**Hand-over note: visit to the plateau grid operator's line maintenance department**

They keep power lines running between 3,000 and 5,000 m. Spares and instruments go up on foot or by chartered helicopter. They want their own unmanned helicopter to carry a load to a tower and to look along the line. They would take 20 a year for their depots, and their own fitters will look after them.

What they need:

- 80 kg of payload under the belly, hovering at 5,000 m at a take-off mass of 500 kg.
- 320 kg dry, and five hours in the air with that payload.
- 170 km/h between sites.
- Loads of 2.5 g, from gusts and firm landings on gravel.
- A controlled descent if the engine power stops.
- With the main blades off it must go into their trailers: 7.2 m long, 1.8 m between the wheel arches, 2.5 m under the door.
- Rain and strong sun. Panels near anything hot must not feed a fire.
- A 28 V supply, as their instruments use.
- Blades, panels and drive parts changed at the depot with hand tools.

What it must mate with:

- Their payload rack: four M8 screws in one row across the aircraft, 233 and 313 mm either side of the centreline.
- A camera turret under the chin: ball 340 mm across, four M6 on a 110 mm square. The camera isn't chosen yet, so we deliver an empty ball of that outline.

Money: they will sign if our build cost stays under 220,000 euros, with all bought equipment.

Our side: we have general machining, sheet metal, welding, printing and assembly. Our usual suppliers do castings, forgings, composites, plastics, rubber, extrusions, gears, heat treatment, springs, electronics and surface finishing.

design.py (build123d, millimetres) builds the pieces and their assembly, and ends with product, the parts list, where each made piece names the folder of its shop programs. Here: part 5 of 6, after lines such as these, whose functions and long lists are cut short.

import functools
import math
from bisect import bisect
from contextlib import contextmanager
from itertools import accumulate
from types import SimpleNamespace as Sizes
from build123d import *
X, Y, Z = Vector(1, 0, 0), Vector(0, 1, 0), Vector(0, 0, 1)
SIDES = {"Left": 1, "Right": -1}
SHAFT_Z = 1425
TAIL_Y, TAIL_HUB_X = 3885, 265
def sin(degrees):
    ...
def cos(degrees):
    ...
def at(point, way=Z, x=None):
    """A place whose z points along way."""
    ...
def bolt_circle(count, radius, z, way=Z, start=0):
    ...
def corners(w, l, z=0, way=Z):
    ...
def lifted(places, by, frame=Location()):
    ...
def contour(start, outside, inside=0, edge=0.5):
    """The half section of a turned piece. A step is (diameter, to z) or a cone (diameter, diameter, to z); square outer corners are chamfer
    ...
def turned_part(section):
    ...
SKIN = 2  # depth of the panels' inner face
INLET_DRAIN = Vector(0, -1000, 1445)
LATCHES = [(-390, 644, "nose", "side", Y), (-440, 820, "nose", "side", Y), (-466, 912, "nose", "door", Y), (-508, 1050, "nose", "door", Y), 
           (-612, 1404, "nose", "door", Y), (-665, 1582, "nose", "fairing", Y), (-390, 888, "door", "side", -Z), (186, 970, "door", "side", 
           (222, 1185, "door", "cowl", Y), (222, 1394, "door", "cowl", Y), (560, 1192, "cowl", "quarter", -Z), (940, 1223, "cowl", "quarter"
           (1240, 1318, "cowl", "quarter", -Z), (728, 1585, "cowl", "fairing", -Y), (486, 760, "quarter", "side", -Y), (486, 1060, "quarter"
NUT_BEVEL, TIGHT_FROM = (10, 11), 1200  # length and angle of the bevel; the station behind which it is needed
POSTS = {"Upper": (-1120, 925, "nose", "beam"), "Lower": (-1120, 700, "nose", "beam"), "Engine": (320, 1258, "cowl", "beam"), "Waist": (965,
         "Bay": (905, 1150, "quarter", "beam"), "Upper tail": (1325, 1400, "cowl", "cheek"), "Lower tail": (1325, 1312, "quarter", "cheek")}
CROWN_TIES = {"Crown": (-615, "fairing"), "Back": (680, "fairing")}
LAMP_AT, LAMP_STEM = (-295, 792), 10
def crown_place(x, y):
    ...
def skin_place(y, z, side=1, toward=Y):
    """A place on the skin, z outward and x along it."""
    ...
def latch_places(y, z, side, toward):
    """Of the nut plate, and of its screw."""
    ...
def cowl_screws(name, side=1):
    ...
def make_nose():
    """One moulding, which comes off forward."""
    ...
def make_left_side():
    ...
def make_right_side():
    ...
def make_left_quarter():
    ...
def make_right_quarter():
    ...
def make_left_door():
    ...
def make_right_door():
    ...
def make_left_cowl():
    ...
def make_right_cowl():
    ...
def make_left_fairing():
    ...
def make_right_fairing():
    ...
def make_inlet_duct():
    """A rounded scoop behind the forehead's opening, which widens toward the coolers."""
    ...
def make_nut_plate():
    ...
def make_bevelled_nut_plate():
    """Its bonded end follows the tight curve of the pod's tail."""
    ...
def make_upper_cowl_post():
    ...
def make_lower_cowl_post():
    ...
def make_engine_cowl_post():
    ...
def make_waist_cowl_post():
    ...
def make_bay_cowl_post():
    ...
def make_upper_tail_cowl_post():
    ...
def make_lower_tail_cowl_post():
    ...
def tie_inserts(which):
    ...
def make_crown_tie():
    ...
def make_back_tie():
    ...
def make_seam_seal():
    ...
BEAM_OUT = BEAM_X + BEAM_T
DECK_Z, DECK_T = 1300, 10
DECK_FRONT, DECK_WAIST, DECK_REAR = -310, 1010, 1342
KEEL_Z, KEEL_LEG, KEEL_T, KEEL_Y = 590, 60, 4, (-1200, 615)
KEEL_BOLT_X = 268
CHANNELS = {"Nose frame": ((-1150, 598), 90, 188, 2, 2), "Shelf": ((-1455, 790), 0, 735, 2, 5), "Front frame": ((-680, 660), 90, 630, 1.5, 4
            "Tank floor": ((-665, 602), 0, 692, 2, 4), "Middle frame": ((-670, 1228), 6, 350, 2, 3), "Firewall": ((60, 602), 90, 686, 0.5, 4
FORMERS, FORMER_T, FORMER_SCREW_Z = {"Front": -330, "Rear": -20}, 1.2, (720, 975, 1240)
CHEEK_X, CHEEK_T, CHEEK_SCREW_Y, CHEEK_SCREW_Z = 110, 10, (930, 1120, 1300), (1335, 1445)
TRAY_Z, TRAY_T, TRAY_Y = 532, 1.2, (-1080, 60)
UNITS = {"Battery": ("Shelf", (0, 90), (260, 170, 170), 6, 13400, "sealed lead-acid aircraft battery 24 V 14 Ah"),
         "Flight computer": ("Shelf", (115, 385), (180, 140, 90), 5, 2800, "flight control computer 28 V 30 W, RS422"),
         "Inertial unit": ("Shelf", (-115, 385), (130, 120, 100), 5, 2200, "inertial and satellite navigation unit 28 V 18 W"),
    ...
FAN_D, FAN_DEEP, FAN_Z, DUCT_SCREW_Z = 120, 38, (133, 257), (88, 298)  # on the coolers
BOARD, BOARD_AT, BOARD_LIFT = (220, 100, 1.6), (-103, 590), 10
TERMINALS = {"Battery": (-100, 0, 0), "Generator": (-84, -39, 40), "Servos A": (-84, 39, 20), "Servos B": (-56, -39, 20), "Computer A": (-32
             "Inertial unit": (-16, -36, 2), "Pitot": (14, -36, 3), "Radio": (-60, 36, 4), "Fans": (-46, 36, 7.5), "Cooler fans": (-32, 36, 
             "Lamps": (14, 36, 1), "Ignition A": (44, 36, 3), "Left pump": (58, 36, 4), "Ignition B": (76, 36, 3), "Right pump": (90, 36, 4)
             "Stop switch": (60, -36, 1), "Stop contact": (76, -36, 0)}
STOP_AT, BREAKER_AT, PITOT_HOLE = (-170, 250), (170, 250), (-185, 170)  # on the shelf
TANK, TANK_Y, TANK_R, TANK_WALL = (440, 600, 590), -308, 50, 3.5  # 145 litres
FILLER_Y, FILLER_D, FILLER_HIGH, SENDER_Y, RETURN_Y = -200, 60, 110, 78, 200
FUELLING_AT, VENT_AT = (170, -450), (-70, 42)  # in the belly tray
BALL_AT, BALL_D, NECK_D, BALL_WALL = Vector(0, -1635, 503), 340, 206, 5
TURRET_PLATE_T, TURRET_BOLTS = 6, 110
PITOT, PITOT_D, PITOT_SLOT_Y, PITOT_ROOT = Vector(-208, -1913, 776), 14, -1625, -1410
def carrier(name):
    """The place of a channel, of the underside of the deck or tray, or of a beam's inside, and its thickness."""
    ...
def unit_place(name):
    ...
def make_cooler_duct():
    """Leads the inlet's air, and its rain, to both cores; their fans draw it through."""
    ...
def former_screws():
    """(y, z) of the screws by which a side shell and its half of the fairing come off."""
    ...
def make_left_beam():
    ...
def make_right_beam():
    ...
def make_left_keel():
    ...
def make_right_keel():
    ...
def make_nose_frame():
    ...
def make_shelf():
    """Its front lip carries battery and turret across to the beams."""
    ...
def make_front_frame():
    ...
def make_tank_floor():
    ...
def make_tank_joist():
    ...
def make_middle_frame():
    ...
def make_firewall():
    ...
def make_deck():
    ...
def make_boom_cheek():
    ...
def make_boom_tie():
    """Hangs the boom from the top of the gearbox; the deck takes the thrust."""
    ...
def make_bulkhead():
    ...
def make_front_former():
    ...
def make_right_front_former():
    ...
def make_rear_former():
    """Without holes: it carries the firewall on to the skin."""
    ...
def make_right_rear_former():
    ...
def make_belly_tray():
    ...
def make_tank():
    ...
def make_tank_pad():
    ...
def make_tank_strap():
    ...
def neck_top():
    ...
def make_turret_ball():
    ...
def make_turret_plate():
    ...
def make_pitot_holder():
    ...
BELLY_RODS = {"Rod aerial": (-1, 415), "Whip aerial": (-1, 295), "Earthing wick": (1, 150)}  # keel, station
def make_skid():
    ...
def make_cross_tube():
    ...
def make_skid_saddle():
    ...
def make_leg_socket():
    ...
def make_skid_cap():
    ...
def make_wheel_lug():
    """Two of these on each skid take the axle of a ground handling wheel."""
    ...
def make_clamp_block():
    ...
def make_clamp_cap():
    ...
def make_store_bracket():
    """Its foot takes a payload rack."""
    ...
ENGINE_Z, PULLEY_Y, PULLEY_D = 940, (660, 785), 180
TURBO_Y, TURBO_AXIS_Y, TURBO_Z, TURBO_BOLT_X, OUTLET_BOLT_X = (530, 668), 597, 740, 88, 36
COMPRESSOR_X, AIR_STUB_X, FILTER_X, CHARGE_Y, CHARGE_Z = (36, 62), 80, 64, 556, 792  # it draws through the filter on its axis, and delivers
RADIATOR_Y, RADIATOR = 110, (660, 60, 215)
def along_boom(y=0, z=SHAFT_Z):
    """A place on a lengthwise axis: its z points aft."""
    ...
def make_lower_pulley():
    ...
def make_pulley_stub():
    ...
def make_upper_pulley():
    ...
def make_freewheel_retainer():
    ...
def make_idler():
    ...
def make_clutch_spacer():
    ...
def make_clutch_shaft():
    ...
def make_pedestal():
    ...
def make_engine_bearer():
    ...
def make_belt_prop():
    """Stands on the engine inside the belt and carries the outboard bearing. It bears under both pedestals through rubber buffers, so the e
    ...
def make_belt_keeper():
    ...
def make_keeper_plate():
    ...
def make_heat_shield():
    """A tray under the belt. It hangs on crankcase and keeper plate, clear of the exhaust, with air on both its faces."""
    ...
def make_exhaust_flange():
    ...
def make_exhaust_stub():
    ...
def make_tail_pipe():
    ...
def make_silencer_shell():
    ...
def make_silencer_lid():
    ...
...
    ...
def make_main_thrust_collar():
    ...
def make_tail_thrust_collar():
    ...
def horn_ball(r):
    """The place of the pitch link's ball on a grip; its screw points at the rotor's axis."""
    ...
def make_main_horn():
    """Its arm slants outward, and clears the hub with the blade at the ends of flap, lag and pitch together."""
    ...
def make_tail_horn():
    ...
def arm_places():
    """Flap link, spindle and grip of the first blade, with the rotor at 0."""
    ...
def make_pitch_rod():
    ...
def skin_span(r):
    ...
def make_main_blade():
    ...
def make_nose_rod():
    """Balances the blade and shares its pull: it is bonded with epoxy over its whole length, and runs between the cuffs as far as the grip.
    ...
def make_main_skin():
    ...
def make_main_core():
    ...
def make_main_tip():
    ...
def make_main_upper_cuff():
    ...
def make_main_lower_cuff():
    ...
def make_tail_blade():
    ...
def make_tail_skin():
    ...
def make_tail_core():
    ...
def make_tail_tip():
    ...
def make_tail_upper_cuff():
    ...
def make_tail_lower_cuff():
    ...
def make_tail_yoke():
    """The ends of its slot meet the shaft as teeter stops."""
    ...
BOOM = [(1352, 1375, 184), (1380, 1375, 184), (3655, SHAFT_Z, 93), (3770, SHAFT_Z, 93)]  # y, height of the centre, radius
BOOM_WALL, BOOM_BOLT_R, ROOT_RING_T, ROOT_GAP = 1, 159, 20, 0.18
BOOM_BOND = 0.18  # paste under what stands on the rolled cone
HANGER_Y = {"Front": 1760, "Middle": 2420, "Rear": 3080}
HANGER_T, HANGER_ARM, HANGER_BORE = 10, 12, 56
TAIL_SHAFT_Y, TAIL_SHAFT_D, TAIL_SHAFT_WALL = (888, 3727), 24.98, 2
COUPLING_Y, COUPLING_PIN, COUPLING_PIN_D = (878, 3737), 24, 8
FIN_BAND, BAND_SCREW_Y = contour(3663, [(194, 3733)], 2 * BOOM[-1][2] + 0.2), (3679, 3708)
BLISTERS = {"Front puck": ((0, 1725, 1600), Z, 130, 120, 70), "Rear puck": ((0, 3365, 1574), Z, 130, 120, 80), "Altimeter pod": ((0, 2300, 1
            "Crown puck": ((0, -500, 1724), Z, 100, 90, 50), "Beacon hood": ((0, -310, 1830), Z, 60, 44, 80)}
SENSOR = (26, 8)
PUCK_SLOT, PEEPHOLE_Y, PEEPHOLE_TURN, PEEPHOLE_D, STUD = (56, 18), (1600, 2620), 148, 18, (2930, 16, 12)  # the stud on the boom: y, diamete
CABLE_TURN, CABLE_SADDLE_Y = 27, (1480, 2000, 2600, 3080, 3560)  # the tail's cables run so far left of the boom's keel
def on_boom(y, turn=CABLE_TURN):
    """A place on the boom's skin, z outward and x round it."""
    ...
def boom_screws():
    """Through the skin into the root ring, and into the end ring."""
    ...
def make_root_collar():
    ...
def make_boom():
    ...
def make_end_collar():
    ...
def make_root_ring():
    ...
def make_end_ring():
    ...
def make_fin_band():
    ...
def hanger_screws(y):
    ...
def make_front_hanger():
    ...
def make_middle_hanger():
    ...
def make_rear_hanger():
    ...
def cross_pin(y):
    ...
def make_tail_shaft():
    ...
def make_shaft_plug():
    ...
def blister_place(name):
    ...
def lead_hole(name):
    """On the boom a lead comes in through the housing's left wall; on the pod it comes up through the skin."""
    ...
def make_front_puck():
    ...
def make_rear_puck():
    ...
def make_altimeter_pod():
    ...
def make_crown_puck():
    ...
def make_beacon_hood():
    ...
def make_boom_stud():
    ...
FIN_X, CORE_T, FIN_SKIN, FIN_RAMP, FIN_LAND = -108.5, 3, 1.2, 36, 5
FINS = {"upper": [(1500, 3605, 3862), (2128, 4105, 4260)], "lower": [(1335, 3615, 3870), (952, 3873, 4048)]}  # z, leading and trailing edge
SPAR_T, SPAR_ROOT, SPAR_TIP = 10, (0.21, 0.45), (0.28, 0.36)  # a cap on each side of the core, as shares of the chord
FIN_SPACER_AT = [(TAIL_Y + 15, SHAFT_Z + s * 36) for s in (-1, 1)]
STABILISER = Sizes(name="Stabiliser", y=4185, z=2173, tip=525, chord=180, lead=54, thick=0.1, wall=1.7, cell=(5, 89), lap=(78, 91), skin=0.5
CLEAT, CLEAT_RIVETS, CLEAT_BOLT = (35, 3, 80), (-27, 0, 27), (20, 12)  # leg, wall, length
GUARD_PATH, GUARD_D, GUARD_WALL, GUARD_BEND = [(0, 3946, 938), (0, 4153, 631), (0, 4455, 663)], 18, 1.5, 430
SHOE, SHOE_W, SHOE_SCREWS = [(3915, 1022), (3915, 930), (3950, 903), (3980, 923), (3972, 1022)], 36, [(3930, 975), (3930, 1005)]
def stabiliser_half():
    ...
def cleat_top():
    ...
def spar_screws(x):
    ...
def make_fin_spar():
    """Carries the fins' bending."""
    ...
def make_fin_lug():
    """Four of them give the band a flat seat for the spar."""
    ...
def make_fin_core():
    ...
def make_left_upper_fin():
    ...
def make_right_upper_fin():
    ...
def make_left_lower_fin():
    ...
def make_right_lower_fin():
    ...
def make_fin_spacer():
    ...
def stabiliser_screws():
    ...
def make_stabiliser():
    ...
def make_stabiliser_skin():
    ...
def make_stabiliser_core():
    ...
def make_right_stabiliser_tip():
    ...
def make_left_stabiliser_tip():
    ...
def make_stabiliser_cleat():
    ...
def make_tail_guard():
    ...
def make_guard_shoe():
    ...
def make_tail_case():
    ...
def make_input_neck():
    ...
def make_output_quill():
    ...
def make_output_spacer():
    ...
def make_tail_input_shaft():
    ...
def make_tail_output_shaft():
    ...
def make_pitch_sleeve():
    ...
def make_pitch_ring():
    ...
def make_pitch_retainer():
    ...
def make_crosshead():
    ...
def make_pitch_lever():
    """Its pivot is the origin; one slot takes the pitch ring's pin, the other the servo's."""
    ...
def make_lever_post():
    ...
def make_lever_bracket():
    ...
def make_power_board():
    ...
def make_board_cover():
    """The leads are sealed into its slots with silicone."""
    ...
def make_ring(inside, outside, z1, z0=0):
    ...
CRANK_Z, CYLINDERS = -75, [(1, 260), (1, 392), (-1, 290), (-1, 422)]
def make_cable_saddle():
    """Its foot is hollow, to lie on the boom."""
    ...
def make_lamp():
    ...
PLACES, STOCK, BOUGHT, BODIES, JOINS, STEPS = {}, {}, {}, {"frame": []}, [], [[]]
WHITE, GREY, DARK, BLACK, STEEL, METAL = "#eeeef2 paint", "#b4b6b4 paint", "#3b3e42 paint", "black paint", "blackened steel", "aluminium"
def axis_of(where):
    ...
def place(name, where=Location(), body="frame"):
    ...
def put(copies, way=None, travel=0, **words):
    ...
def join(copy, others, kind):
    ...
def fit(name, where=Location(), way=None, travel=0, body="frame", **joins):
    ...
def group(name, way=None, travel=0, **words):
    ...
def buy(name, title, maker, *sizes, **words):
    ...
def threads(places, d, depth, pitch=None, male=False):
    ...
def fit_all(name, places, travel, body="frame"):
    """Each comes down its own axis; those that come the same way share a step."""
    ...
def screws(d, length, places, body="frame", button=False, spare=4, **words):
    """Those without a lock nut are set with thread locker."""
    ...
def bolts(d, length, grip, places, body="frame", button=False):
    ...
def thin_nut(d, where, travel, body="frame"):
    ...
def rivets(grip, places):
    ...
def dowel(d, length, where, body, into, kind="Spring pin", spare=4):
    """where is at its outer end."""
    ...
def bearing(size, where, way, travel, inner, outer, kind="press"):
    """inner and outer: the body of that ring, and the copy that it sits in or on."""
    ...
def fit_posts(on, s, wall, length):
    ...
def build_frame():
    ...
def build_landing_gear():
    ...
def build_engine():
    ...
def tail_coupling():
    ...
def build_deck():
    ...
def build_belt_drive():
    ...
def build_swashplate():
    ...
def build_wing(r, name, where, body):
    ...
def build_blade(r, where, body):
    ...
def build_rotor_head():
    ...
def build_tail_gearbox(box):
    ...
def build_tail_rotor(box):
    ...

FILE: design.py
def build_fins():
    with group("fins", -X, 150):
        core = fit("Fin core", Pos(FIN_X, 0, 0))
        for side, s in SIDES.items():
            fit("Fin spar", Pos(FIN_X + s * (CORE_T + SPAR_T) / 2, 0, 0), X * s, 40, glue=core)
            for which in FINS:
                fit(f"{side} {which} fin", Pos(FIN_X + s * CORE_T / 2, 0, 0), X * s, 40, glue=core)
            fit("Stabiliser cleat", at((FIN_X + s * CORE_T / 2, STABILISER.y, cleat_top()), -Z, X * s), X * s, 50)
        rivets(CORE_T + 2 * CLEAT[1], [at((FIN_X + CORE_T / 2 + CLEAT[1], STABILISER.y + y, cleat_top() - 20), X) for y in CLEAT_RIVETS])
        top = Pos(FIN_X, STABILISER.y, STABILISER.z) * Rot(0, 0, 180)
        with group("stabiliser", Z, 40):
            plane = build_wing(STABILISER, "Stabiliser", top, "frame")
        bolts(5, 30, 2 * stabiliser_half() + CLEAT[1], lifted(stabiliser_screws(), 0, top), button=True)
        for side, s in SIDES.items():
            fit(f"{side} stabiliser tip", top * Pos(-s * skin_span(STABILISER)[1], 0, 0), X * s, 80, glue=plane)
        shoe = fit("Guard shoe", Pos(FIN_X, 0, 0), -Z, 100)
        screws(5, 35, [at((FIN_X + SHOE_W / 2, y, z), X) for y, z in SHOE_SCREWS], button=True)
        fit("Tail guard", Pos(FIN_X, 0, 0), (Vector(GUARD_PATH[1]) - Vector(GUARD_PATH[0])).normalized(), 60, glue=shoe)
        end = Pos(FIN_X, 0, 0) * at(GUARD_PATH[2], Vector(GUARD_PATH[2]) - Vector(GUARD_PATH[1]))
        fit(buy("Guard plug", "tube end plug 18 x 1.5", turned_part, contour(-12, [(GUARD_D - 2 * GUARD_WALL - 0.1, 0), (GUARD_D, 3)]), material="PA6", finish="grey plastic"),
            end, axis_of(end), 20, glue="Tail guard-1")
    for y, z in FIN_SPACER_AT:
        fit("Fin spacer", at((FIN_X + CORE_T / 2, y, z), X), Z * math.copysign(1, z - SHAFT_Z), 30)
    screws(6, 75, [at((FIN_X - CORE_T / 2, y, z), -X) for y, z in FIN_SPACER_AT])
    screws(6, 40, spar_screws(FIN_X - CORE_T / 2 - SPAR_T))


def fit_blister(name, title, onto):
    where = blister_place(name)
    with group(name.lower(), axis_of(where), 100):
        housing = fit(name, where)
        fit(buy(title.split(",")[0], title, make_ring, 0, *SENSOR, finish=DARK, grams=14), where * Pos(0, 0, -4 - SENSOR[1]), -axis_of(where), 90, glue=housing)
    join(housing, onto, "glue")


def build_tail():
    box = Pos(0, TAIL_Y, SHAFT_Z)
    with group("tail", Y, 600):
        boom = fit("Boom")
        root, end = (fit(f"{which} collar", way=Y * s, travel=40, weld=boom) for which, s in (("Root", -1), ("End", 1)))  # TIG
        for which, y in list(HANGER_Y.items())[::-1]:
            fit(f"{which} hanger", along_boom(y), -Y, y - BOOM[0][0] + 40, glue=boom)
            screws(4, 10, hanger_screws(y), button=True, finish=WHITE)  # painted over
        fit("Root ring", along_boom(*BOOM[0][:2]), -Y, 50, glue=root)
        screws(5, 10, boom_screws()[0], button=True)
        with group("fin band", Y, 130):
            band = fit("Fin band", along_boom(), glue=end)
            for s in (-1, 1):
                join(band, put([place("Fin lug", at((0, y, SHAFT_Z), Y * s, X)) for y in BAND_SCREW_Y], -X, 30), "weld")  # TIG
        with group("tail drive", Y, 3000):
            build_tail_gearbox(box)
            with group("tail shaft", -Y, 140):
                shaft = fit("Tail shaft", INPUT, body="input")
                for y, s in zip(TAIL_SHAFT_Y, (1, -1)):
                    fit("Shaft plug", INPUT * at((0, 0, y), Z * s, X), Y * -s, 80, "input", glue=shaft)
                ring = buy("Bearing cushion", "rubber ring for a bearing 6005, 47 x 56 x 12", turned_part, contour(0, [(HANGER_BORE + 0.5, 12)], 47.04, 1), material="rubber NBR", finish="black rubber")
                for k, (which, y) in enumerate(list(HANGER_Y.items())[::-1], 1):
                    bearing("6005", along_boom(y - 6), -Y, y - COUPLING_Y[0], ("input", shaft), ("frame", f"{ring}-{k}"), "glue")
                    fit(ring, along_boom(y - 6), -Y, y - COUPLING_Y[0], press=f"{which} hanger-1")
                fit(tail_coupling(), INPUT * Pos(0, 0, COUPLING_Y[1]), Y, 50, "input")
                dowel(COUPLING_PIN_D, 40, INPUT * cross_pin(COUPLING_Y[1] - COUPLING_PIN), "input", shaft)
            dowel(COUPLING_PIN_D, 40, INPUT * cross_pin(COUPLING_Y[1] + COUPLING_PIN), "input", "Tail input shaft-1")
        screws(5, 10, boom_screws()[1], button=True)
        build_fins()
        build_tail_rotor(box)
        for name in ("Front puck", "Rear puck"):
            fit_blister(name, "Patch aerial, active GNSS 5 V", boom)
        fit_blister("Altimeter pod", "Radar altimeter, 24 GHz module 28 V 3 W", boom)
        fit("Boom stud", on_boom(STUD[0], 180), Z, 30, glue=boom)
        for y in CABLE_SADDLE_Y:
            fit(buy("Cable saddle", "bonded cable saddle 38 x 16", make_cable_saddle, material="PA6", finish="white plastic"), on_boom(y) * Pos(0, 0, BOOM_BOND), axis_of(on_boom(y)), 30, glue=boom)
    for where in lifted(bolt_circle(8, BOOM_BOLT_R, 0, -Z, 22.5), 0, along_boom(DECK_REAR, BOOM[0][1])):
        screws(8, 30, [where])
    dowel(COUPLING_PIN_D, 40, INPUT * cross_pin(COUPLING_Y[0] + COUPLING_PIN), "input", shaft)


def fit_crown_joint(name, shell):
    if name == "cowl":
        fit(buy("Cowl seal", "self-adhesive sealing strip 16 x 2", make_seam_seal, material="rubber EPDM", finish="white plastic"), way=-X, travel=40, glue=shell)
    for which, (y, of) in CROWN_TIES.items():
        if of == name:
            with group(f"{which} tie".lower(), -axis_of(crown_place(0, y)), 20):
                tie = fit(f"{which} tie", crown_place(0, y), glue=shell)
                join(tie, fit_all(buy("Insert M5", "INSERT M5x6", make_ring, 5, 6, 0, -6), tie_inserts(which), 15), "press")


def build_skin():
    with group("turret", -Z, 200):
        ball = fit("Turret ball", Pos(BALL_AT))
        seats = lifted(corners(TURRET_BOLTS, TURRET_BOLTS, neck_top()), 0, Pos(BALL_AT))
        join(ball, fit_all(buy("Insert M6", f"INSERT M6x{BALL_WALL}", make_ring, 6, 7, 0, -BALL_WALL), seats, 15), "press")
    screws(6, 12, lifted(seats, TURRET_PLATE_T))
    formers = {}
    for side, s in SIDES.items():
        formers[s] = put([place(f"{'Right ' * (s < 0)}{which} former".capitalize(), Pos(0, y, 0)) for which, y in FORMERS.items()], X * s, 300)
        screws(5, 10, [at((s * (BEAM_OUT + FORMER_T), y, z), X * s) for y, z in former_screws()])
        fit_posts("cheek", s, CHEEK_T, 25)
    for side, s in SIDES.items():
        for name in ("side", "quarter", "fairing", "cowl", "door"):
            with group(f"{side} {name}".lower(), X * s, 520):
                shell = fit(f"{side} {name}")
                for y, z, _, owner, toward in LATCHES:
                    if owner == name:
                        where = latch_places(y, z, s, toward)[0]
                        fit("Bevelled nut plate" if y > TIGHT_FROM else "Nut plate", where, -axis_of(where), 20, glue=shell)
                if name == "side":
                    where = skin_place(*LAMP_AT, s)
                    fit(buy("Position lamp", "LED position lamp 28 V 3 W", make_lamp, finish="chrome", grams=90, threads=threads([Pos()], LAMP_STEM, 12, 1, True)), where, axis_of(where), 30)
                    thin_nut(LAMP_STEM, where * at((0, 0, -SKIN), -Z), 20)
                if s > 0:
                    fit_crown_joint(name, shell)
            if name in ("side", "fairing"):
                join(shell, formers[s], "glue")
            screws(5, 10, cowl_screws(name, s), button=True)
    with group("nose", -Y, 1600):
        fit("Inlet duct", way=-Z, travel=200, glue=fit("Nose"))
    screws(5, 10, cowl_screws("nose") + cowl_screws("nose", -1), button=True)
    fit_blister("Crown puck", "Patch aerial, active GNSS 5 V", "Left fairing-1")
    fit_blister("Beacon hood", "Beacon, red LED flasher module 28 V 3 W", "Left fairing-1")
    fit(buy("Pitot probe", "heated pitot-static probe 28 V 40 W", turned_part, contour(0, [(5, 11, 20), (11, 120), (PITOT_D, PITOT_ROOT - PITOT.Y)]), finish="#77797c paint", grams=260),
        at(PITOT, Y), -Y, 520, glue="Pitot holder-1")


def lay_out():
    for stage in (build_frame, build_landing_gear, build_engine, build_deck, build_belt_drive, build_swashplate, build_rotor_head, build_tail, build_skin):
        stage()
    for k in range(3):
        build_blade(MAIN, ROTOR * Rot(0, 0, 120 * k) * arm_places()[2], f"pitch {k + 1}")


def copies(name, piece=None):
    piece = piece or STOCK[name]()
    return [where * piece for where in PLACES[name]]


A6061, A7075, A5052, A6063 = "aluminium 6061-T6", "aluminium 7075-T6", "aluminium 5052-H32", "aluminium 6063-T6"
ALLOY, GEAR_STEEL, STAINLESS = "alloy steel 42CrMo4", "case-hardening steel 16MnCr5", "stainless steel 304"  # 42CrMo4 is bought quenched and tempered
BLADE = "#39443f paint"
MADE = [("ASA", WHITE, ["Nose", *(f"{side} {name}" for side in SIDES for name in ("upper fin", "lower fin"))]),
        ("PC V0", WHITE, [f"{side} {name}" for side in SIDES for name in ("side", "quarter", "door", "cowl", "fairing")]),  # round the engine
        ("PA12", WHITE, ["Inlet duct", "Front puck", "Rear puck", "Crown puck", "Beacon hood", "Left stabiliser tip", "Right stabiliser tip", "Boom stud",
                         *(f"{which} tie" for which in CROWN_TIES)]),
        ("PA12", DARK, ["Altimeter pod", "Cooler duct", "Board cover", "Skid cap", "Tail tip"]),
        ("PA12", BLADE, ["Main tip"]),
        ("PA6", "#24508f paint", ["Turret ball"]),
        ("HDPE", "black plastic", ["Tank"]),
        ("rubber NBR", "black rubber", ["Tank pad"]),
        ("FR4", "green", ["Power board"]),
        (A5052, WHITE, ["Boom", "Root collar", "End collar"]),
        (A5052, DARK, ["Left beam", "Right beam", "Nose frame", "Shelf", "Front frame", "Tank floor", "Middle frame", "Front former", "Rear former",
                       "Right front former", "Right rear former"]),
        (A5052, "#cfcdc2 paint", ["Belly tray"]),
        (A6061, GREY, ["Left keel", "Right keel", "Skid", "Skid saddle", "Wheel lug", "Clamp block", "Clamp cap", "Store bracket", "Guard shoe"]),
        (A6061, DARK, ["Leg socket", "Fin band", "Fin lug", "Stabiliser cleat", "Tail case", "Input neck", "Output quill", "Hub seat", "Pitot holder", "Lever bracket"]),
        (A6061, METAL, ["Nut plate", "Bevelled nut plate", "Gear case", "Sump", "Gearbox cover", "Pinion cartridge", "Seal cap", "Idler", "Tank joist", "Fin spacer",
                        "Root ring", "End ring", "Belt keeper", "Keeper plate", *(f"{which} cowl post" for which in POSTS), *(f"{which} hanger" for which in HANGER_Y)]),
        (A6061, BLADE, ["Main blade", "Main skin"]),
        (A6061, "#8c9096 paint", ["Tail blade", "Tail skin"]),
        (A6063, WHITE, ["Stabiliser"]),
        (A6061, WHITE, ["Stabiliser skin"]),
        ("foam", "white plastic", ["Main core", "Tail core", "Stabiliser core"]),  # rigid PMI
        (A7075, WHITE, ["Fin core", "Fin spar"]),
        (A7075, BLADE, ["Main upper cuff", "Main lower cuff"]),
        (A7075, METAL, ["Deck", "Boom cheek", "Bulkhead", "Engine bearer", "Lower pulley", "Upper pulley", "Pedestal", "Servo lug", "Boom tie", "Belt prop", "Tail shaft", "Shaft plug",
                        "Pulley stub"]),
        (A7075, "#6d7077 anodised aluminium", ["Main grip", "Main horn", "Hub"]),
        (A7075, "black anodised aluminium", ["Turret plate", "Swash guide", "Still ring", "Turning ring", "Inner retainer", "Outer retainer", "Mast collar", "Guide collar", "Scissors arm",
                                            "Scissors link", "Tail grip", "Tail horn", "Tail upper cuff", "Tail lower cuff", "Pitch ring", "Crosshead", "Pitch lever",
                                            "Freewheel retainer", "Pitch retainer", "Droop ring"]),
        (ALLOY, STEEL, ["Mast", "Wheel carrier", "Clutch shaft", "Clutch spacer", "Output spacer", "Spindle", "Hub washer", "Tail yoke", "Main thrust collar", "Tail thrust collar"]),
        (ALLOY, "#6d7077 paint", ["Flap link"]),
        (ALLOY, GREY, ["Tail guard", "Cross tube"]),
        (GEAR_STEEL, STEEL, ["Main wheel", "Main pinion", "Tail input shaft", "Tail output shaft", "Flap pin", "Lag pin"]),
        (STAINLESS, "stainless steel", ["Firewall", "Tank strap", "Exhaust flange", "Exhaust stub", "Silencer shell", "Silencer end", "Silencer lid", "Tail pipe",
                                        "Pitch rod", "Lever post", "Pinion shim", "Heat shield"]),
        (ALLOY, GREY, ["Nose rod"]),  # grit-blasted, and painted with bonding primer
        ("phosphor bronze", "bronze", ["Pitch sleeve"])]
PIECES = {name: {"folder": name.lower().replace(" ", "_"), "material": material, "finish": finish} for material, finish, names in MADE for name in names}
PIECES["Main horn"]["threads"] = threads(lifted([horn_ball(MAIN)], -BALLS[MAIN.ball].half), 8, 18)


# ---------------------------------------------------------------- Cables and hoses
POWER, SIGNAL, ORANGE, HOSE, PIPE = "#b02820 plastic", "#2a2b2e plastic", "#e2702a plastic", "black rubber", "stainless steel"
LOOM_X, LOOM_Y, LANE, LOOM_CLIP_Y = 192, -740, 9, (-60, 50)
CABLE_SAG, VENT_END, DRAIN_END = 28, 372, 600
SENDER_TOP = Vector(0, TANK_Y + SENDER_Y, CHANNELS["Tank floor"][0][1] + CHANNELS["Tank floor"][3] + TANK[2] + 36)


def run(d, finish, *points, end="frame"):
    """A cable along straight legs, with its corners rounded."""
    points = [Vector(p) for p in points]
    legs = [b - a for a, b in zip(points, points[1:])]
    through = [["frame", points[0], legs[0].normalized()]]
    for p, a, b in zip(points[1:], legs, legs[1:]):
        cut = min(max(4 * d * math.tan(math.radians(a.get_angle(b) / 2)), 3 * d), *((0.9 if leg in (legs[0], legs[-1]) else 0.48) * leg.length for leg in (a, b)))
        through += [["frame", p - a.normalized() * cut, a.normalized()], ["frame", p + b.normalized() * cut, b.normalized()]]
    return {"d": d, "finish": finish, "through": [*through, [end, points[-1], legs[-1].normalized()]]}


def plug(unit, side, rise, pin=0):
    """Out of one of a unit's plugs, and so far up."""
    host, (x, y), (w, _, h), *_ = UNITS[unit]
    frame, t = carrier(host)
    top = (frame * Pos(x + side * w / 4 + 7 * cos(72 * pin) * bool(pin), y + 7 * sin(72 * pin), t + h + 18)).position
    return [top, top + Z * rise]


def on_unit(name, *points):
    return [(unit_place(name) * Pos(p)).position for p in points]


def off_case(name, out):
    return [(case_fitting_place(name) * Pos(0, 0, 24 + k * out)).position for k in (0, 1)]


def terminal(name, rise, aside=0):
    frame, t = carrier("Shelf")
    top = (frame * Pos(*BOARD_AT, t + BOARD_LIFT + BOARD[2]) * Pos(TERMINALS[name][0], TERMINALS[name][1] + aside)).position
    return [top, top + Z * rise]


def loom(start, side, lane, to_y, down=0):
    """From a point over the shelf up the front frame, aft along the deck, and down through it."""
    x, out = side * (LOOM_X - LANE * (lane % 3)), LANE * (lane // 3)
    y, z = LOOM_Y - out, DECK_Z + 6 + out
    return [*start, (x, y, start[-1].Z), (x, y, z), (x, to_y + out, z), *[(x, to_y + out, down + out)] * bool(down)]


def belly(start, x, to_y):
    """From a point over the shelf down the front frame, and aft under the tank and the firewall."""
    rear = [(x, -60, 577), (x, 30, 595), (x, to_y, 595)] if to_y > 0 else [(x, to_y, 577)]
    return [*start, (x, -700, start[-1].Z), (x, -700, 597), (x, -630, 595), (x, -570, 577), *rear]

def keelside(start, lane, to_y):
    """From a point over the shelf out through the right beam, and aft along its keel to a stud, well away from the exhaust."""
    x, y, z = -BEAM_OUT - KEEL_LEG - 4, LOOM_Y - 90 + LANE * lane, KEEL_Z + LANE * lane
    return [*start, (x, y, start[-1].Z), (x, y, z), (x, to_y - 90, z), (-KEEL_BOLT_X, to_y - 40, KEEL_Z + 40), (-KEEL_BOLT_X, to_y, KEEL_Z + 40), (-KEEL_BOLT_X, to_y, KEEL_Z + 16)]


def to_tail(start, lane, aside, to_y):
    """By the left loom, under the deck, out of the rear bay and through the boom's saddles."""
    way = loom(start, 1, lane, 270, DECK_Z - 60)
    held = lambda y: (on_boom(y) * Pos(aside, 0, 9)).position
    return [*way, (way[-1][0], 940, way[-1][2]), (40 + aside, 1110, 1065), (70 + aside, 1262, 1150), held(BOOM[1][0] + 10), held(to_y)]


def puck_lead(name, pin, lane, aside):
    hole = lead_hole(name)
    y = hole.position.Y
    band = [(on_boom(y, turn) * Pos(0, 0, 5)).position for turn in range(50, 131, 20)]
    return run(5, SIGNAL, *to_tail(plug("Inertial unit", 1, 90 + 10 * pin, pin), lane, aside, y - 25), *band,
               *((hole * Pos(0, 0, out)).position for out in (28, -hole.position.X)), (blister_place(name) * Pos(0, 0, -4 - SENSOR[1])).position)


def nose_cables():
    pitot_hole, stop, breaker = ((carrier("Shelf")[0] * Pos(*p)).position for p in (PITOT_HOLE, STOP_AT, BREAKER_AT))
    return [run(7, POWER, *plug("Battery", -1, 50, 1), breaker + (8, 0, 240), breaker + (8, 0, 42)),
            run(7, POWER, breaker + (-8, 0, 42), breaker + (-8, 0, 290), (-185, -1000, 1080), *terminal("Battery", 150, -4)[::-1]),
            run(7, SIGNAL, *plug("Battery", 1, 130, 1), (-200, -960, 1110), *terminal("Battery", 190, 4)[::-1]),
            run(9, POWER, *plug("Battery", -1, 70, 3), *plug("Starter contactor", -1, 185, 3)[::-1]),
            run(4, SIGNAL, *plug("Flight computer", 0, 30, 4), *plug("Starter contactor", -1, 65, 5)[::-1]),
            run(5, POWER, *terminal("Computer A", 150), *plug("Flight computer", -1, 54, 3)[::-1]),
            run(5, POWER, *terminal("Computer B", 165), *plug("Flight computer", 0, 69, 2)[::-1]),
            run(4, SIGNAL, *terminal("Stop contact", 135), *plug("Flight computer", -1, 39, 2)[::-1]),
            run(4, SIGNAL, *terminal("Stop switch", 178), stop + Z * 191, stop + Z * 16),
            run(5, POWER, *terminal("Inertial unit", 140), *plug("Inertial unit", -1, 34)[::-1]),
            run(5, POWER, *terminal("Radio", 110), *plug("Radio", -1, 44, 2)[::-1]),
            run(4, POWER, *terminal("Pitot", 190), pitot_hole + (4, 0, 204), pitot_hole + (4, 0, -34), (PITOT.X, PITOT_ROOT + 40, PITOT.Z - 3), (PITOT.X, PITOT_ROOT, PITOT.Z - 3)),
            run(5, "clear", *plug("Flight computer", -1, 100, 4), pitot_hole + (-3, 0, 210), pitot_hole + (-3, 0, -24), (PITOT.X, PITOT_ROOT + 40, PITOT.Z + 3), (PITOT.X, PITOT_ROOT, PITOT.Z + 3)),
            run(5, SIGNAL, *plug("Flight computer", -1, 70, 5), *plug("Inertial unit", 1, 60, 5)[::-1]),
            run(5, SIGNAL, *plug("Flight computer", -1, 30, 1), *plug("Radio", -1, 60, 4)[::-1])]


def frame_cables():
    lamp = (skin_place(*LAMP_AT) * Pos(0, 0, -12)).position, (skin_place(*LAMP_AT) * Pos(0, 0, -45)).position
    found = [run(9, POWER, *loom(plug("Starter contactor", 1, 200), -1, 0, 230, 1200), (-110, 76, 1160), (60, 76, 1130), (60, 76, 990), (60, 120, 990)),  # starter
             run(9, SIGNAL, *loom(plug("Battery", 1, 115, 3), -1, 3, 230, 1210), (-100, 76, 1175), (80, 76, 1150), (80, 76, 990), (80, 120, 990)),
             run(9, POWER, *loom(terminal("Generator", 130), -1, 1, 215, 1170), (-30, 80, 1090), (-30, 80, 865), (-30, 115, 865)),
             run(8, POWER, *loom(terminal("Servos A", 100), -1, 2, -280), (-174, -280, 1470), *plug("Servo controller", -1, 62, 2)[::-1]),
             run(8, POWER, *loom(terminal("Servos B", 145), -1, 5, -315), (-174, -306, 1480), *plug("Servo controller", 0, 72)[::-1]),
             run(5, SIGNAL, *loom(plug("Flight computer", 1, 50, 1), 1, 2, -300), (174, -300, 1495), *plug("Servo controller", -1, 87, 4)[::-1]),
             run(5, SIGNAL, *loom(plug("Flight computer", 1, 60, 2), 1, 7, 330), (183, 348, 1400), *plug("Engine controller", 1, 37, 4)[::-1]),
             run(5, POWER, *loom(terminal("Ignition A", 120), 1, 6, 330), (192, 348, 1410), *plug("Engine controller", 1, 47, 5)[::-1]),
             run(5, POWER, *loom(terminal("Ignition B", 130), 1, 8, 330), (174, 348, 1415), *plug("Engine controller", 1, 52)[::-1]),
             run(10, SIGNAL, *plug("Engine controller", -1, 45), (30, 440, 1395), (50, 440, 1290), (30, 440, ENGINE_Z + 125)),
             run(4, POWER, *loom(terminal("Gear oil pump", 150), 1, 10, -430), *on_unit("Gear oil pump", (0, 0, 70), (0, 0, 50))),
             run(4, SIGNAL, *belly(plug("Flight computer", 0, 45, 1), -30, -300), *on_unit("Fuel valve", (-17, -50, 42), (-17, -30, 42))),
             run(4, SIGNAL, *plug("Flight computer", 0, 120, 5), (50, -740, SENDER_TOP.Z - 24), SENDER_TOP + (50, 0, -24), SENDER_TOP + (22, 0, -24)),
             *(run(5, SIGNAL, *keelside(plug("Radio", 1, 95 + 10 * pin, pin), pin, y)) for pin, (s, y) in enumerate(BELLY_RODS.values(), 1) if s < 0),  # aerials
             run(5, SIGNAL, *plug("Servo controller", -1, 30, 1), (-165, -170, 1438), (-165, -170, 1306), (-165, 320, 1306), (-165, 320, 1150), (-28, 320, 1150)),  # throttle
             run(5, SIGNAL, *plug("Servo controller", -1, 42, 3), (-174, -170, 1450), (-174, -170, 1306), (-174, 880, 1306), (-150, 930, 1315), (-150, 965, 1315), (-150, 965, 1278)),  # clutch
             run(4, SIGNAL, *loom(plug("Inertial unit", 1, 130, 4), -1, 6, -510), (10, -500, 1560), (10, -500, BLISTERS["Crown puck"][0][2] - 12)),
             run(4, POWER, *loom(terminal("Lamps", 85), -1, 7, -540), (-20, -450, 1580), (10, -310, 1640), (10, -310, BLISTERS["Beacon hood"][0][2] - 12))]
    for k, (turn, way) in enumerate(zip(SERVO_TURNS, ([(180, 0, 1530)], [(-150, -130, 1520)], [])), 1):
        near = [(Rot(0, 0, turn) * Pos(p)).position for p in ((140, -115, 1540), (100, -90, 1620), (100, -90, 1750), (SERVO_R, -45, 1750), (SERVO_R, -45, SERVO_FOOT_Z + 190))]
        found.append(run(7, SIGNAL, *plug("Servo controller", 1, 110, k), *way, *near, end=f"servo case {k}"))
    for k, name in enumerate(("Chip detector", "Oil temperature sensor", "Rotor speed pickup")):
        found.append(run(4, SIGNAL, *off_case(name, 24), *[(-190, -90, 1340)] * (k == 0), (-190, 355, 1340 + 10 * k), (60, 355, 1340 + 10 * k), *plug("Engine controller", 1, 19 + 6 * k, k + 1)[::-1]))
    for (side, s), cooler in zip(sorted(SIDES.items()), ("Intercooler", "Oil cooler")):
        fans = on_unit(cooler, *((0, UNITS[cooler][2][1] / 2 + out, z) for out, z in ((25, FAN_Z[0] - 10), (0, FAN_Z[0] - 10), (0, FAN_Z[0] + 10), (20, FAN_Z[0] + 10), (20, FAN_Z[1]), (0, FAN_Z[1]))))
        found += [run(4, POWER, *terminal("Lamps", 75, 5 * s), (s * 340, -790, 884), (s * 340, -315, 800), *(Vector(s * p.X, p.Y, p.Z) for p in lamp[::-1])),
                  run(5, POWER, *belly(terminal(f"{side} pump", 65), s * 55, -470), *on_unit(f"{side} fuel pump", (0, -170, 44), (0, -65, 43))),
                  run(5, POWER, *belly(terminal("Fans", 65, 4 * s), -140 + 4 * s, 90), (s * 140, 235, 595), (s * 140, 235, KEEL_Z - RADIATOR[2] / 2), (s * 140, 200, KEEL_Z - RADIATOR[2] / 2)),
                  run(4, POWER, *loom(terminal("Cooler fans", 165, 4 * s), s, 11, -565), *fans[:2]), run(4, POWER, *fans[2:])]
    return found


def tail_cables():
    servo_plug = Vector(0, TAIL_Y + 76, SHAFT_Z + 212)
    held = lambda y, sag=0: (on_boom(y) * Pos(-3, 0, 9)).position - Z * sag
    slack = [p for a, b in zip(CABLE_SADDLE_Y, CABLE_SADDLE_Y[1:]) for p in (held(a + 45), held(a + 170, CABLE_SAG), held(b - 170, CABLE_SAG), held(b - 45))]
    return [puck_lead("Front puck", 1, 3, 13), puck_lead("Rear puck", 2, 4, 7),
            run(5, ORANGE, *to_tail(plug("Flight computer", 1, 80, 3), 5, -12, 2230), *((lead_hole("Altimeter pod") * Pos(0, 0, out)).position for out in (26, -45)),
                (blister_place("Altimeter pod") * Pos(0, 0, -12)).position),
            run(9, ORANGE, *plug("Servo controller", 1, 40, 5), (183, -190, 1448), (183, -190, DECK_Z + 6), *to_tail([Z], 1, -3, 3600)[3:-1], *slack, held(3600)),
            run(9, SIGNAL, held(3600), (52, 3800, 1328), (76, 3800, 1460), (20, 3850, 1640), servo_plug + (0, -70, 75), servo_plug + Z * 65, servo_plug)]


def hoses():
    low = TRAY_Z + TRAY_T + 29
    port = lambda name, s, z: on_unit(name, *((s * (UNITS[name][2][0] / 2 + out), -19, z) for out in (0, 85)))
    tank = lambda y, rise: on_unit("Oil tank", (y, 130, 48), (y, 130 + rise, 48))
    spill = SENDER_TOP + (0, RETURN_Y - SENDER_Y + 24, -22)
    found = [run(13, HOSE, (0, TANK_Y + 26, low), *on_unit("Fuel valve", (0, -30, 29))),  # fuel
             run(13, HOSE, (0, TANK_Y - 26, low), (0, -420, low), (100, FUELLING_AT[1], 592), (*FUELLING_AT, 592), (*FUELLING_AT, TRAY_Z + 14)),
             run(12, HOSE, SENDER_TOP, SENDER_TOP + Z * 40, (*VENT_AT, SENDER_TOP.Z + 30), (*VENT_AT, VENT_END)),  # the tank's vent and overflow, overboard
             run(10, HOSE, (10, 228, 995), (10, 100, 995), (45, 100, 645), (45, 48, low), (-45, 42, low), (-45, 42, spill.Z), spill + Y * 50, spill),  # back from the engine's fuel pressure regulator
             run(8, HOSE, INLET_DRAIN, INLET_DRAIN - Z * 150, (160, -1480, 1000), (160, -1490, 750)),  # rain from the inlet, overboard
             run(16, HOSE, *tank(-10, 60), (-170, 147, 1055), (-170, 195, 800), (-105, 195, 800)),  # engine oil: from the tank, and scavenged back through the cooler
             run(16, HOSE, (-85, 195, ENGINE_Z + 30), (-85, 215, 1110), (-120, 265, 1200), (-120, 265, 1470), (-214, 150, 1470), (-214, -480, 1470), *port("Oil cooler", -1, 235)[::-1]),
             run(16, HOSE, *port("Oil cooler", -1, 275), (-214, -480, 1492), (-214, 60, 1492), *tank(-55, 460)[::-1]),
             run(12, HOSE, *on_unit("Oil tank", (-32, 130, 78), (-32, 190, 78), (-32, 190, 170), (-32, DRAIN_END - UNITS["Oil tank"][1][1], 170))),  # the oil tank's vent, overboard
             run(12, HOSE, *on_unit("Coolant tank", (0, -75, 35), (0, -140, 35)), (250, 222, 985), (250, 222, ENGINE_Z + CRANK_Z + 62)),  # fills and bleeds the heads
             run(8, HOSE, *on_unit("Coolant tank", (0, 84, 55), (0, 84, 120), (0, DRAIN_END - UNITS["Coolant tank"][1][1], 120))),  # its cap's overflow, overboard
             *(run(8, PIPE, (31, TURBO_AXIS_Y, TURBO_Z + s * 22), (31, TURBO_AXIS_Y, TURBO_Z + s * 58), (31, TURBO_Y[0], TURBO_Z + s * 58)) for s in (1, -1)),  # the turbocharger's oil, in steel pipes
             run(13, HOSE, *off_case("Oil outlet with strainer", 35), (135, -215, 1325), (135, -300, 1320), *on_unit("Gear oil pump", (0, 105, 29), (0, 77, 29))),  # gear oil
             run(13, HOSE, *on_unit("Gear oil pump", (0, -77, 29), (0, -120, 29)), *on_unit("Oil cooler", (30, 53, 40), (30, 10, 40))),
             run(13, HOSE, *port("Oil cooler", -1, 130), (-214, -480, 1375), (-214, 124, 1440), off_case("Oil jet", 0)[0]),
             run(36, HOSE, (AIR_STUB_X, CHARGE_Y, CHARGE_Z), (195, CHARGE_Y, CHARGE_Z), (195, 568, 990), (135, 568, 1130), (135, 568, 1440), (212, 300, 1450), (212, -440, 1400),
                 *port("Intercooler", 1, 160)[::-1]),  # charge air
             run(36, HOSE, *port("Intercooler", 1, 260), (210, -440, 1485), (210, 120, 1490), (145, 230, 1470), (130, 230, 1240), (0, 110, 1210), (0, 110, ENGINE_Z + 146), (0, 215, ENGINE_Z + 146))]
    for side, s in SIDES.items():
        pump = Vector(*UNITS[f"{side} fuel pump"][1], low)
        stub, head = Vector(s * (RADIATOR[0] / 2 - 15), RADIATOR_Y + 55, KEEL_Z - 170), Vector(s * 288, CYLINDERS[1 - s][1], ENGINE_Z + CRANK_Z)
        found += [run(13, HOSE, *on_unit("Fuel valve", (s * 25, -13, 29), (pump.X, -13, 29)), pump - Y * 77),
                  run(13, HOSE, pump + Y * 77, (pump.X, 50, low), (s * 110, 100, 645), (s * 110, 100, 1035), (s * 30, 180, 1035), (s * 30, 228, 1035)),
                  run(28, HOSE, stub, stub + Y * 110, (s * 318, 270, 640), (s * 372, head.Y, head.Z), head)]  # coolant
    return found


def cables():
    return nose_cables() + frame_cables() + tail_cables() + hoses()


if __name__ == "__main__":
    lay_out()
    assembly = Compound(children=[
        *copies("Right beam", make_right_beam()),  # Right beam
        *copies("Right keel", make_right_keel()),  # Right keel
        *copies("Tank pad", make_tank_pad()),  # Tank pad
        *copies("Upper cowl post", make_upper_cowl_post()),  # Upper cowl post
        *copies("Lower cowl post", make_lower_cowl_post()),  # Lower cowl post
        *copies("Engine cowl post", make_engine_cowl_post()),  # Engine cowl post
        *copies("Waist cowl post", make_waist_cowl_post()),  # Waist cowl post
        *copies("Bay cowl post", make_bay_cowl_post()),  # Bay cowl post
        *copies("Shelf", make_shelf()),  # Shelf
        *copies("Turret plate", make_turret_plate()),  # Turret plate
        *copies("Power board", make_power_board()),  # Power board
        *copies("Board cover", make_board_cover()),  # Board cover
        *copies("Pitot holder", make_pitot_holder()),  # Pitot holder
        *copies("Nose frame", make_nose_frame()),  # Nose frame
        *copies("Front frame", make_front_frame()),  # Front frame
        *copies("Tank floor", make_tank_floor()),  # Tank floor
        *copies("Firewall", make_firewall()),  # Firewall
        *copies("Left beam", make_left_beam()),  # Left beam
        *copies("Left keel", make_left_keel()),  # Left keel
        *copies("Tank joist", make_tank_joist()),  # Tank joist
        *copies("Tank", make_tank()),  # Tank
        *copies("Tank strap", make_tank_strap()),  # Tank strap
        *copies("Middle frame", make_middle_frame()),  # Middle frame
        *copies("Cooler duct", make_cooler_duct()),  # Cooler duct
        *copies("Clamp block", make_clamp_block()),  # Clamp block
        *copies("Cross tube", make_cross_tube()),  # Cross tube
        *copies("Skid", make_skid()),  # Skid
        *copies("Skid saddle", make_skid_saddle()),  # Skid saddle
        *copies("Leg socket", make_leg_socket()),  # Leg socket
        *copies("Wheel lug", make_wheel_lug()),  # Wheel lug
        *copies("Skid cap", make_skid_cap()),  # Skid cap
        *copies("Clamp cap", make_clamp_cap()),  # Clamp cap
        *copies("Belly tray", make_belly_tray()),  # Belly tray
        *copies("Store bracket", make_store_bracket()),  # Store bracket
        *copies("Engine bearer", make_engine_bearer()),  # Engine bearer
        *copies("Belt prop", make_belt_prop()),  # Belt prop
        *copies("Silencer shell", make_silencer_shell()),  # Silencer shell
        *copies("Exhaust stub", make_exhaust_stub()),  # Exhaust stub
        *copies("Exhaust flange", make_exhaust_flange()),  # Exhaust flange
        *copies("Silencer lid", make_silencer_lid()),  # Silencer lid
        *copies("Silencer end", make_silencer_end()),  # Silencer end
        *copies("Tail pipe", make_tail_pipe()),  # Tail pipe
        *copies("Heat shield", make_heat_shield()),  # Heat shield
        *copies("Lower pulley", make_lower_pulley()),  # Lower pulley
        *copies("Pulley stub", make_pulley_stub()),  # Pulley stub
        *copies("Deck", make_deck()),  # Deck
        *copies("Mast", make_mast()),  # Mast
        *copies("Wheel carrier", make_wheel_carrier()),  # Wheel carrier
        *copies("Main wheel", make_main_wheel()),  # Main wheel
        *copies("Sump", make_sump()),  # Sump
        *copies("Gear case", make_gear_case()),  # Gear case
        *copies("Pinion shim", make_pinion_shim()),  # Pinion shim
        *copies("Main pinion", make_main_pinion()),  # Main pinion
        *copies("Pinion cartridge", make_pinion_cartridge()),  # Pinion cartridge
        *copies("Seal cap", make_seal_cap()),  # Seal cap
        *copies("Gearbox cover", make_gearbox_cover()),  # Gearbox cover
        *copies("Swash guide", make_swash_guide()),  # Swash guide
        *copies("Servo lug", make_servo_lug()),  # Servo lug
        *copies("Idler", make_idler()),  # Idler
        *copies("Boom cheek", make_boom_cheek()),  # Boom cheek
        *copies("Bulkhead", make_bulkhead()),  # Bulkhead
        *copies("Boom tie", make_boom_tie()),  # Boom tie
        *copies("Clutch shaft", make_clutch_shaft()),  # Clutch shaft
        *copies("Upper pulley", make_upper_pulley()),  # Upper pulley
        *copies("Freewheel retainer", make_freewheel_retainer()),  # Freewheel retainer
        *copies("Clutch spacer", make_clutch_spacer()),  # Clutch spacer
        *copies("Pedestal", make_pedestal()),  # Pedestal
        *copies("Keeper plate", make_keeper_plate()),  # Keeper plate
        *copies("Belt keeper", make_belt_keeper()),  # Belt keeper
        *copies("Guide collar", make_guide_collar()),  # Guide collar
        *copies("Still ring", make_still_ring()),  # Still ring
        *copies("Turning ring", make_turning_ring()),  # Turning ring
        *copies("Inner retainer", make_inner_retainer()),  # Inner retainer
        *copies("Outer retainer", make_outer_retainer()),  # Outer retainer
        *copies("Scissors arm", make_scissors_arm()),  # Scissors arm
        *copies("Scissors link", make_scissors_link()),  # Scissors link
        *copies("Mast collar", make_mast_collar()),  # Mast collar
        *copies("Hub seat", make_hub_seat()),  # Hub seat
        *copies("Droop ring", make_droop_ring()),  # Droop ring
        *copies("Hub", make_hub()),  # Hub
        *copies("Flap link", make_flap_link()),  # Flap link
        *copies("Spindle", make_spindle()),  # Spindle
        *copies("Lag pin", make_lag_pin()),  # Lag pin
        *copies("Main grip", make_main_grip()),  # Main grip
        *copies("Main thrust collar", make_main_thrust_collar()),  # Main thrust collar
        *copies("Main horn", make_main_horn()),  # Main horn
        *copies("Flap pin", make_flap_pin()),  # Flap pin
        *copies("Hub washer", make_hub_washer()),  # Hub washer
        *copies("Pitch rod", make_pitch_rod()),  # Pitch rod
        *copies("Boom", make_boom()),  # Boom
        *copies("Root collar", make_root_collar()),  # Root collar
        *copies("End collar", make_end_collar()),  # End collar
        *copies("Rear hanger", make_rear_hanger()),  # Rear hanger
        *copies("Middle hanger", make_middle_hanger()),  # Middle hanger
        *copies("Front hanger", make_front_hanger()),  # Front hanger
        *copies("Root ring", make_root_ring()),  # Root ring
        *copies("Fin band", make_fin_band()),  # Fin band
        *copies("Fin lug", make_fin_lug()),  # Fin lug
        *copies("Tail case", make_tail_case()),  # Tail case
        *copies("Tail input shaft", make_tail_input_shaft()),  # Tail input shaft
        *copies("Input neck", make_input_neck()),  # Input neck
        *copies("Tail output shaft", make_tail_output_shaft()),  # Tail output shaft
        *copies("Output spacer", make_output_spacer()),  # Output spacer
        *copies("Output quill", make_output_quill()),  # Output quill
        *copies("End ring", make_end_ring()),  # End ring
        *copies("Tail shaft", make_tail_shaft()),  # Tail shaft
        *copies("Shaft plug", make_shaft_plug()),  # Shaft plug
        *copies("Fin core", make_fin_core()),  # Fin core
        *copies("Fin spar", make_fin_spar()),  # Fin spar
        *copies("Left upper fin", make_left_upper_fin()),  # Left upper fin
        *copies("Left lower fin", make_left_lower_fin()),  # Left lower fin
        *copies("Stabiliser cleat", make_stabiliser_cleat()),  # Stabiliser cleat
        *copies("Right upper fin", make_right_upper_fin()),  # Right upper fin
        *copies("Right lower fin", make_right_lower_fin()),  # Right lower fin
        *copies("Stabiliser", make_stabiliser()),  # Stabiliser
        *copies("Stabiliser core", make_stabiliser_core()),  # Stabiliser core
        *copies("Stabiliser skin", make_stabiliser_skin()),  # Stabiliser skin
        *copies("Left stabiliser tip", make_left_stabiliser_tip()),  # Left stabiliser tip
        *copies("Right stabiliser tip", make_right_stabiliser_tip()),  # Right stabiliser tip
        *copies("Guard shoe", make_guard_shoe()),  # Guard shoe
        *copies("Tail guard", make_tail_guard()),  # Tail guard
        *copies("Fin spacer", make_fin_spacer()),  # Fin spacer
        *copies("Pitch sleeve", make_pitch_sleeve()),  # Pitch sleeve
        *copies("Pitch ring", make_pitch_ring()),  # Pitch ring
        *copies("Pitch retainer", make_pitch_retainer()),  # Pitch retainer
        *copies("Crosshead", make_crosshead()),  # Crosshead
        *copies("Tail yoke", make_tail_yoke()),  # Tail yoke
        *copies("Tail grip", make_tail_grip()),  # Tail grip
        *copies("Tail thrust collar", make_tail_thrust_collar()),  # Tail thrust collar
        *copies("Tail horn", make_tail_horn()),  # Tail horn
        *copies("Tail blade", make_tail_blade()),  # Tail blade
        *copies("Tail core", make_tail_core()),  # Tail core
        *copies("Tail skin", make_tail_skin()),  # Tail skin
        *copies("Tail upper cuff", make_tail_upper_cuff()),  # Tail upper cuff
        *copies("Tail lower cuff", make_tail_lower_cuff()),  # Tail lower cuff
        *copies("Tail tip", make_tail_tip()),  # Tail tip
        *copies("Lever bracket", make_lever_bracket()),  # Lever bracket
        *copies("Lever post", make_lever_post()),  # Lever post
        *copies("Pitch lever", make_pitch_lever()),  # Pitch lever
        *copies("Front puck", make_front_puck()),  # Front puck
        *copies("Rear puck", make_rear_puck()),  # Rear puck
        *copies("Altimeter pod", make_altimeter_pod()),  # Altimeter pod
        *copies("Boom stud", make_boom_stud()),  # Boom stud
        *copies("Turret ball", make_turret_ball()),  # Turret ball
        *copies("Front former", make_front_former()),  # Front former
        *copies("Rear former", make_rear_former()),  # Rear former
        *copies("Upper tail cowl post", make_upper_tail_cowl_post()),  # Upper tail cowl post
        *copies("Lower tail cowl post", make_lower_tail_cowl_post()),  # Lower tail cowl post
        *copies("Right front former", make_right_front_former()),  # Right front former
        *copies("Right rear former", make_right_rear_former()),  # Right rear former
        *copies("Left side", make_left_side()),  # Left side
        *copies("Nut plate", make_nut_plate()),  # Nut plate
        *copies("Left quarter", make_left_quarter()),  # Left quarter
        *copies("Bevelled nut plate", make_bevelled_nut_plate()),  # Bevelled nut plate
        *copies("Left fairing", make_left_fairing()),  # Left fairing
        *copies("Crown tie", make_crown_tie()),  # Crown tie
        *copies("Back tie", make_back_tie()),  # Back tie
        *copies("Left cowl", make_left_cowl()),  # Left cowl
        *copies("Left door", make_left_door()),  # Left door
        *copies("Right side", make_right_side()),  # Right side
        *copies("Right quarter", make_right_quarter()),  # Right quarter
        *copies("Right fairing", make_right_fairing()),  # Right fairing
        *copies("Right cowl", make_right_cowl()),  # Right cowl
        *copies("Right door", make_right_door()),  # Right door
        *copies("Nose", make_nose()),  # Nose
        *copies("Inlet duct", make_inlet_duct()),  # Inlet duct
        *copies("Crown puck", make_crown_puck()),  # Crown puck
        *copies("Beacon hood", make_beacon_hood()),  # Beacon hood
        *copies("Main blade", make_main_blade()),  # Main blade
        *copies("Main core", make_main_core()),  # Main core
        *copies("Main skin", make_main_skin()),  # Main skin
        *copies("Main upper cuff", make_main_upper_cuff()),  # Main upper cuff
        *copies("Main lower cuff", make_main_lower_cuff()),  # Main lower cuff
        *copies("Nose rod", make_nose_rod()),  # Nose rod
        *copies("Main tip", make_main_tip()),  # Main tip
        *copies("Rivet 5x6.5"),  # Rivet 5x6.5
        *copies("Clinch nut M5"),  # Clinch nut M5
        *copies("Screw M6x16"),  # Screw M6x16
        *copies("Battery"),  # Battery
        *copies("Screw M6x20"),  # Screw M6x20
        *copies("Flight computer"),  # Flight computer
        *copies("Screw M5x12"),  # Screw M5x12
        *copies("Inertial unit"),  # Inertial unit
        *copies("Radio"),  # Radio
        *copies("Starter contactor"),  # Starter contactor
        *copies("Board spacer"),  # Board spacer
        *copies("Screw M3x6"),  # Screw M3x6
        *copies("Screw M5x16"),  # Screw M5x16
        *copies("Nut M5"),  # Nut M5
        *copies("Screw M4x12"),  # Screw M4x12
        *copies("Stop switch"),  # Stop switch
        *copies("Thin nut M10"),  # Thin nut M10
        *copies("Master breaker"),  # Master breaker
        *copies("Grommet"),  # Grommet
        *copies("Rivet 5x4.5"),  # Rivet 5x4.5
        *copies("Rivet 5x4"),  # Rivet 5x4
        *copies("Rivet 5x8.5"),  # Rivet 5x8.5
        *copies("Rivet 5x3"),  # Rivet 5x3
        *copies("Rivet 5x14"),  # Rivet 5x14
        *copies("Tank outlet"),  # Tank outlet
        *copies("Level sender"),  # Level sender
        *copies("Tank return"),  # Tank return
        *copies("Screw M6x12"),  # Screw M6x12
        *copies("Nut M6"),  # Nut M6
        *copies("Oil cooler"),  # Oil cooler
        *copies("Intercooler"),  # Intercooler
        *copies("Gear oil pump"),  # Gear oil pump
        *copies("Filler cap"),  # Filler cap
        *copies("Screw M8x20"),  # Screw M8x20
        *copies("Band clamp"),  # Band clamp
        *copies("Screw M6x65"),  # Screw M6x65
        *copies("Screw M8x45"),  # Screw M8x45
        *copies("Fuel valve"),  # Fuel valve
        *copies("Fuel pump"),  # Fuel pump
        *copies("Fuelling coupling"),  # Fuelling coupling
        *copies("Lock nut M20"),  # Lock nut M20
        *copies("Rivet 5x3.7"),  # Rivet 5x3.7
        *copies("Radiator"),  # Radiator
        *copies("Rod aerial"),  # Rod aerial
        *copies("Nut M8"),  # Nut M8
        *copies("Whip aerial"),  # Whip aerial
        *copies("Earthing wick"),  # Earthing wick
        *copies("Engine mount"),  # Engine mount
        *copies("Screw M10x20"),  # Screw M10x20
        *copies("Engine"),  # Engine
        *copies("Engine flange"),  # Engine flange
        *copies("Screw M10x40"),  # Screw M10x40
        *copies("Throttle servo"),  # Throttle servo
        *copies("Throttle servo shaft"),  # Throttle servo shaft
        *copies("Screw M10x35"),  # Screw M10x35
        *copies("Oil tank"),  # Oil tank
        *copies("Coolant tank"),  # Coolant tank
        *copies("Screw M10x60"),  # Screw M10x60
        *copies("Buffer"),  # Buffer
        *copies("Turbocharger"),  # Turbocharger
        *copies("Screw M8x25"),  # Screw M8x25
        *copies("Air filter"),  # Air filter
        *copies("Hexagon screw M8x16"),  # Hexagon screw M8x16
        *copies("Silencer blanket"),  # Silencer blanket
        *copies("Turbine blanket"),  # Turbine blanket
        *copies("Shield screw with thread lock"),  # Shield screw with thread lock
        *copies("Screw M8x40"),  # Screw M8x40
        *copies("Dowel 8x16"),  # Dowel 8x16
        *copies("Shim 50"),  # Shim 50
        *copies("Screw M10x30"),  # Screw M10x30
        *copies("Bearing 6009 inner"),  # Bearing 6009 inner
        *copies("Bearing 6009 outer"),  # Bearing 6009 outer
        *copies("Lock nut M40"),  # Lock nut M40
        *copies("Shim 60"),  # Shim 60
        *copies("Bearing 32008 inner"),  # Bearing 32008 inner
        *copies("Bearing 32008 outer"),  # Bearing 32008 outer
        *copies("Screw M5x20"),  # Screw M5x20
        *copies("Lip seal 35"),  # Lip seal 35
        *copies("Key 10x32"),  # Key 10x32
        *copies("Bearing 6210 inner"),  # Bearing 6210 inner
        *copies("Bearing 6210 outer"),  # Bearing 6210 outer
        *copies("Lip seal 50"),  # Lip seal 50
        *copies("Chip detector"),  # Chip detector
        *copies("Sight glass"),  # Sight glass
        *copies("Rotor speed pickup"),  # Rotor speed pickup
        *copies("Oil temperature sensor"),  # Oil temperature sensor
        *copies("Oil outlet with strainer"),  # Oil outlet with strainer
        *copies("Oil jet"),  # Oil jet
        *copies("Breather"),  # Breather
        *copies("Screw M8x35"),  # Screw M8x35
        *copies("Main coupling"),  # Main coupling
        *copies("Clutch jack"),  # Clutch jack
        *copies("Clutch carriage"),  # Clutch carriage
        *copies("Bearing 6004 inner"),  # Bearing 6004 inner
        *copies("Bearing 6004 outer"),  # Bearing 6004 outer
        *copies("Wide washer M8"),  # Wide washer M8
        *copies("Screw M8x16"),  # Screw M8x16
        *copies("Screw M6x25"),  # Screw M6x25
        *copies("Dowel 8x20"),  # Dowel 8x20
        *copies("Servo controller"),  # Servo controller
        *copies("Engine controller"),  # Engine controller
        *copies("Loom clip"),  # Loom clip
        *copies("Key 12x40"),  # Key 12x40
        *copies("Freewheel"),  # Freewheel
        *copies("Key 10x50"),  # Key 10x50
        *copies("Bearing 6207 inner"),  # Bearing 6207 inner
        *copies("Bearing 6207 outer"),  # Bearing 6207 outer
        *copies("Lock nut M35"),  # Lock nut M35
        *copies("Tail coupling"),  # Tail coupling
        *copies("Spring pin 8x40"),  # Spring pin 8x40
        *copies("Belt"),  # Belt
        *copies("Bearing 6005 inner"),  # Bearing 6005 inner
        *copies("Bearing 6005 outer"),  # Bearing 6005 outer
        *copies("Screw M6x30"),  # Screw M6x30
        *copies("Screw M8x30"),  # Screw M8x30
        *copies("Dog screw M8x10"),  # Dog screw M8x10
        *copies("Swash bearing"),  # Swash bearing
        *copies("Swash ball"),  # Swash ball
        *copies("Bearing 61822 inner"),  # Bearing 61822 inner
        *copies("Bearing 61822 outer"),  # Bearing 61822 outer
        *copies("Grooved pin 6x45"),  # Grooved pin 6x45
        *copies("Scissors bearing"),  # Scissors bearing
        *copies("Scissors ball"),  # Scissors ball
        *copies("Swash servo"),  # Swash servo
        *copies("Swash servo rod"),  # Swash servo rod
        *copies("Servo ball"),  # Servo ball
        *copies("Fitted bolt 8x70"),  # Fitted bolt 8x70
        *copies("Hinge bearing"),  # Hinge bearing
        *copies("Hinge seal"),  # Hinge seal
        *copies("Hinge washer"),  # Hinge washer
        *copies("Spring pin 5x50"),  # Spring pin 5x50
        *copies("Spring pin 5x60"),  # Spring pin 5x60
        *copies("Grease nipple"),  # Grease nipple
        *copies("Lag damper"),  # Lag damper
        *copies("Lag damper hub"),  # Lag damper hub
        *copies("Bearing 6007 inner"),  # Bearing 6007 inner
        *copies("Bearing 6007 outer"),  # Bearing 6007 outer
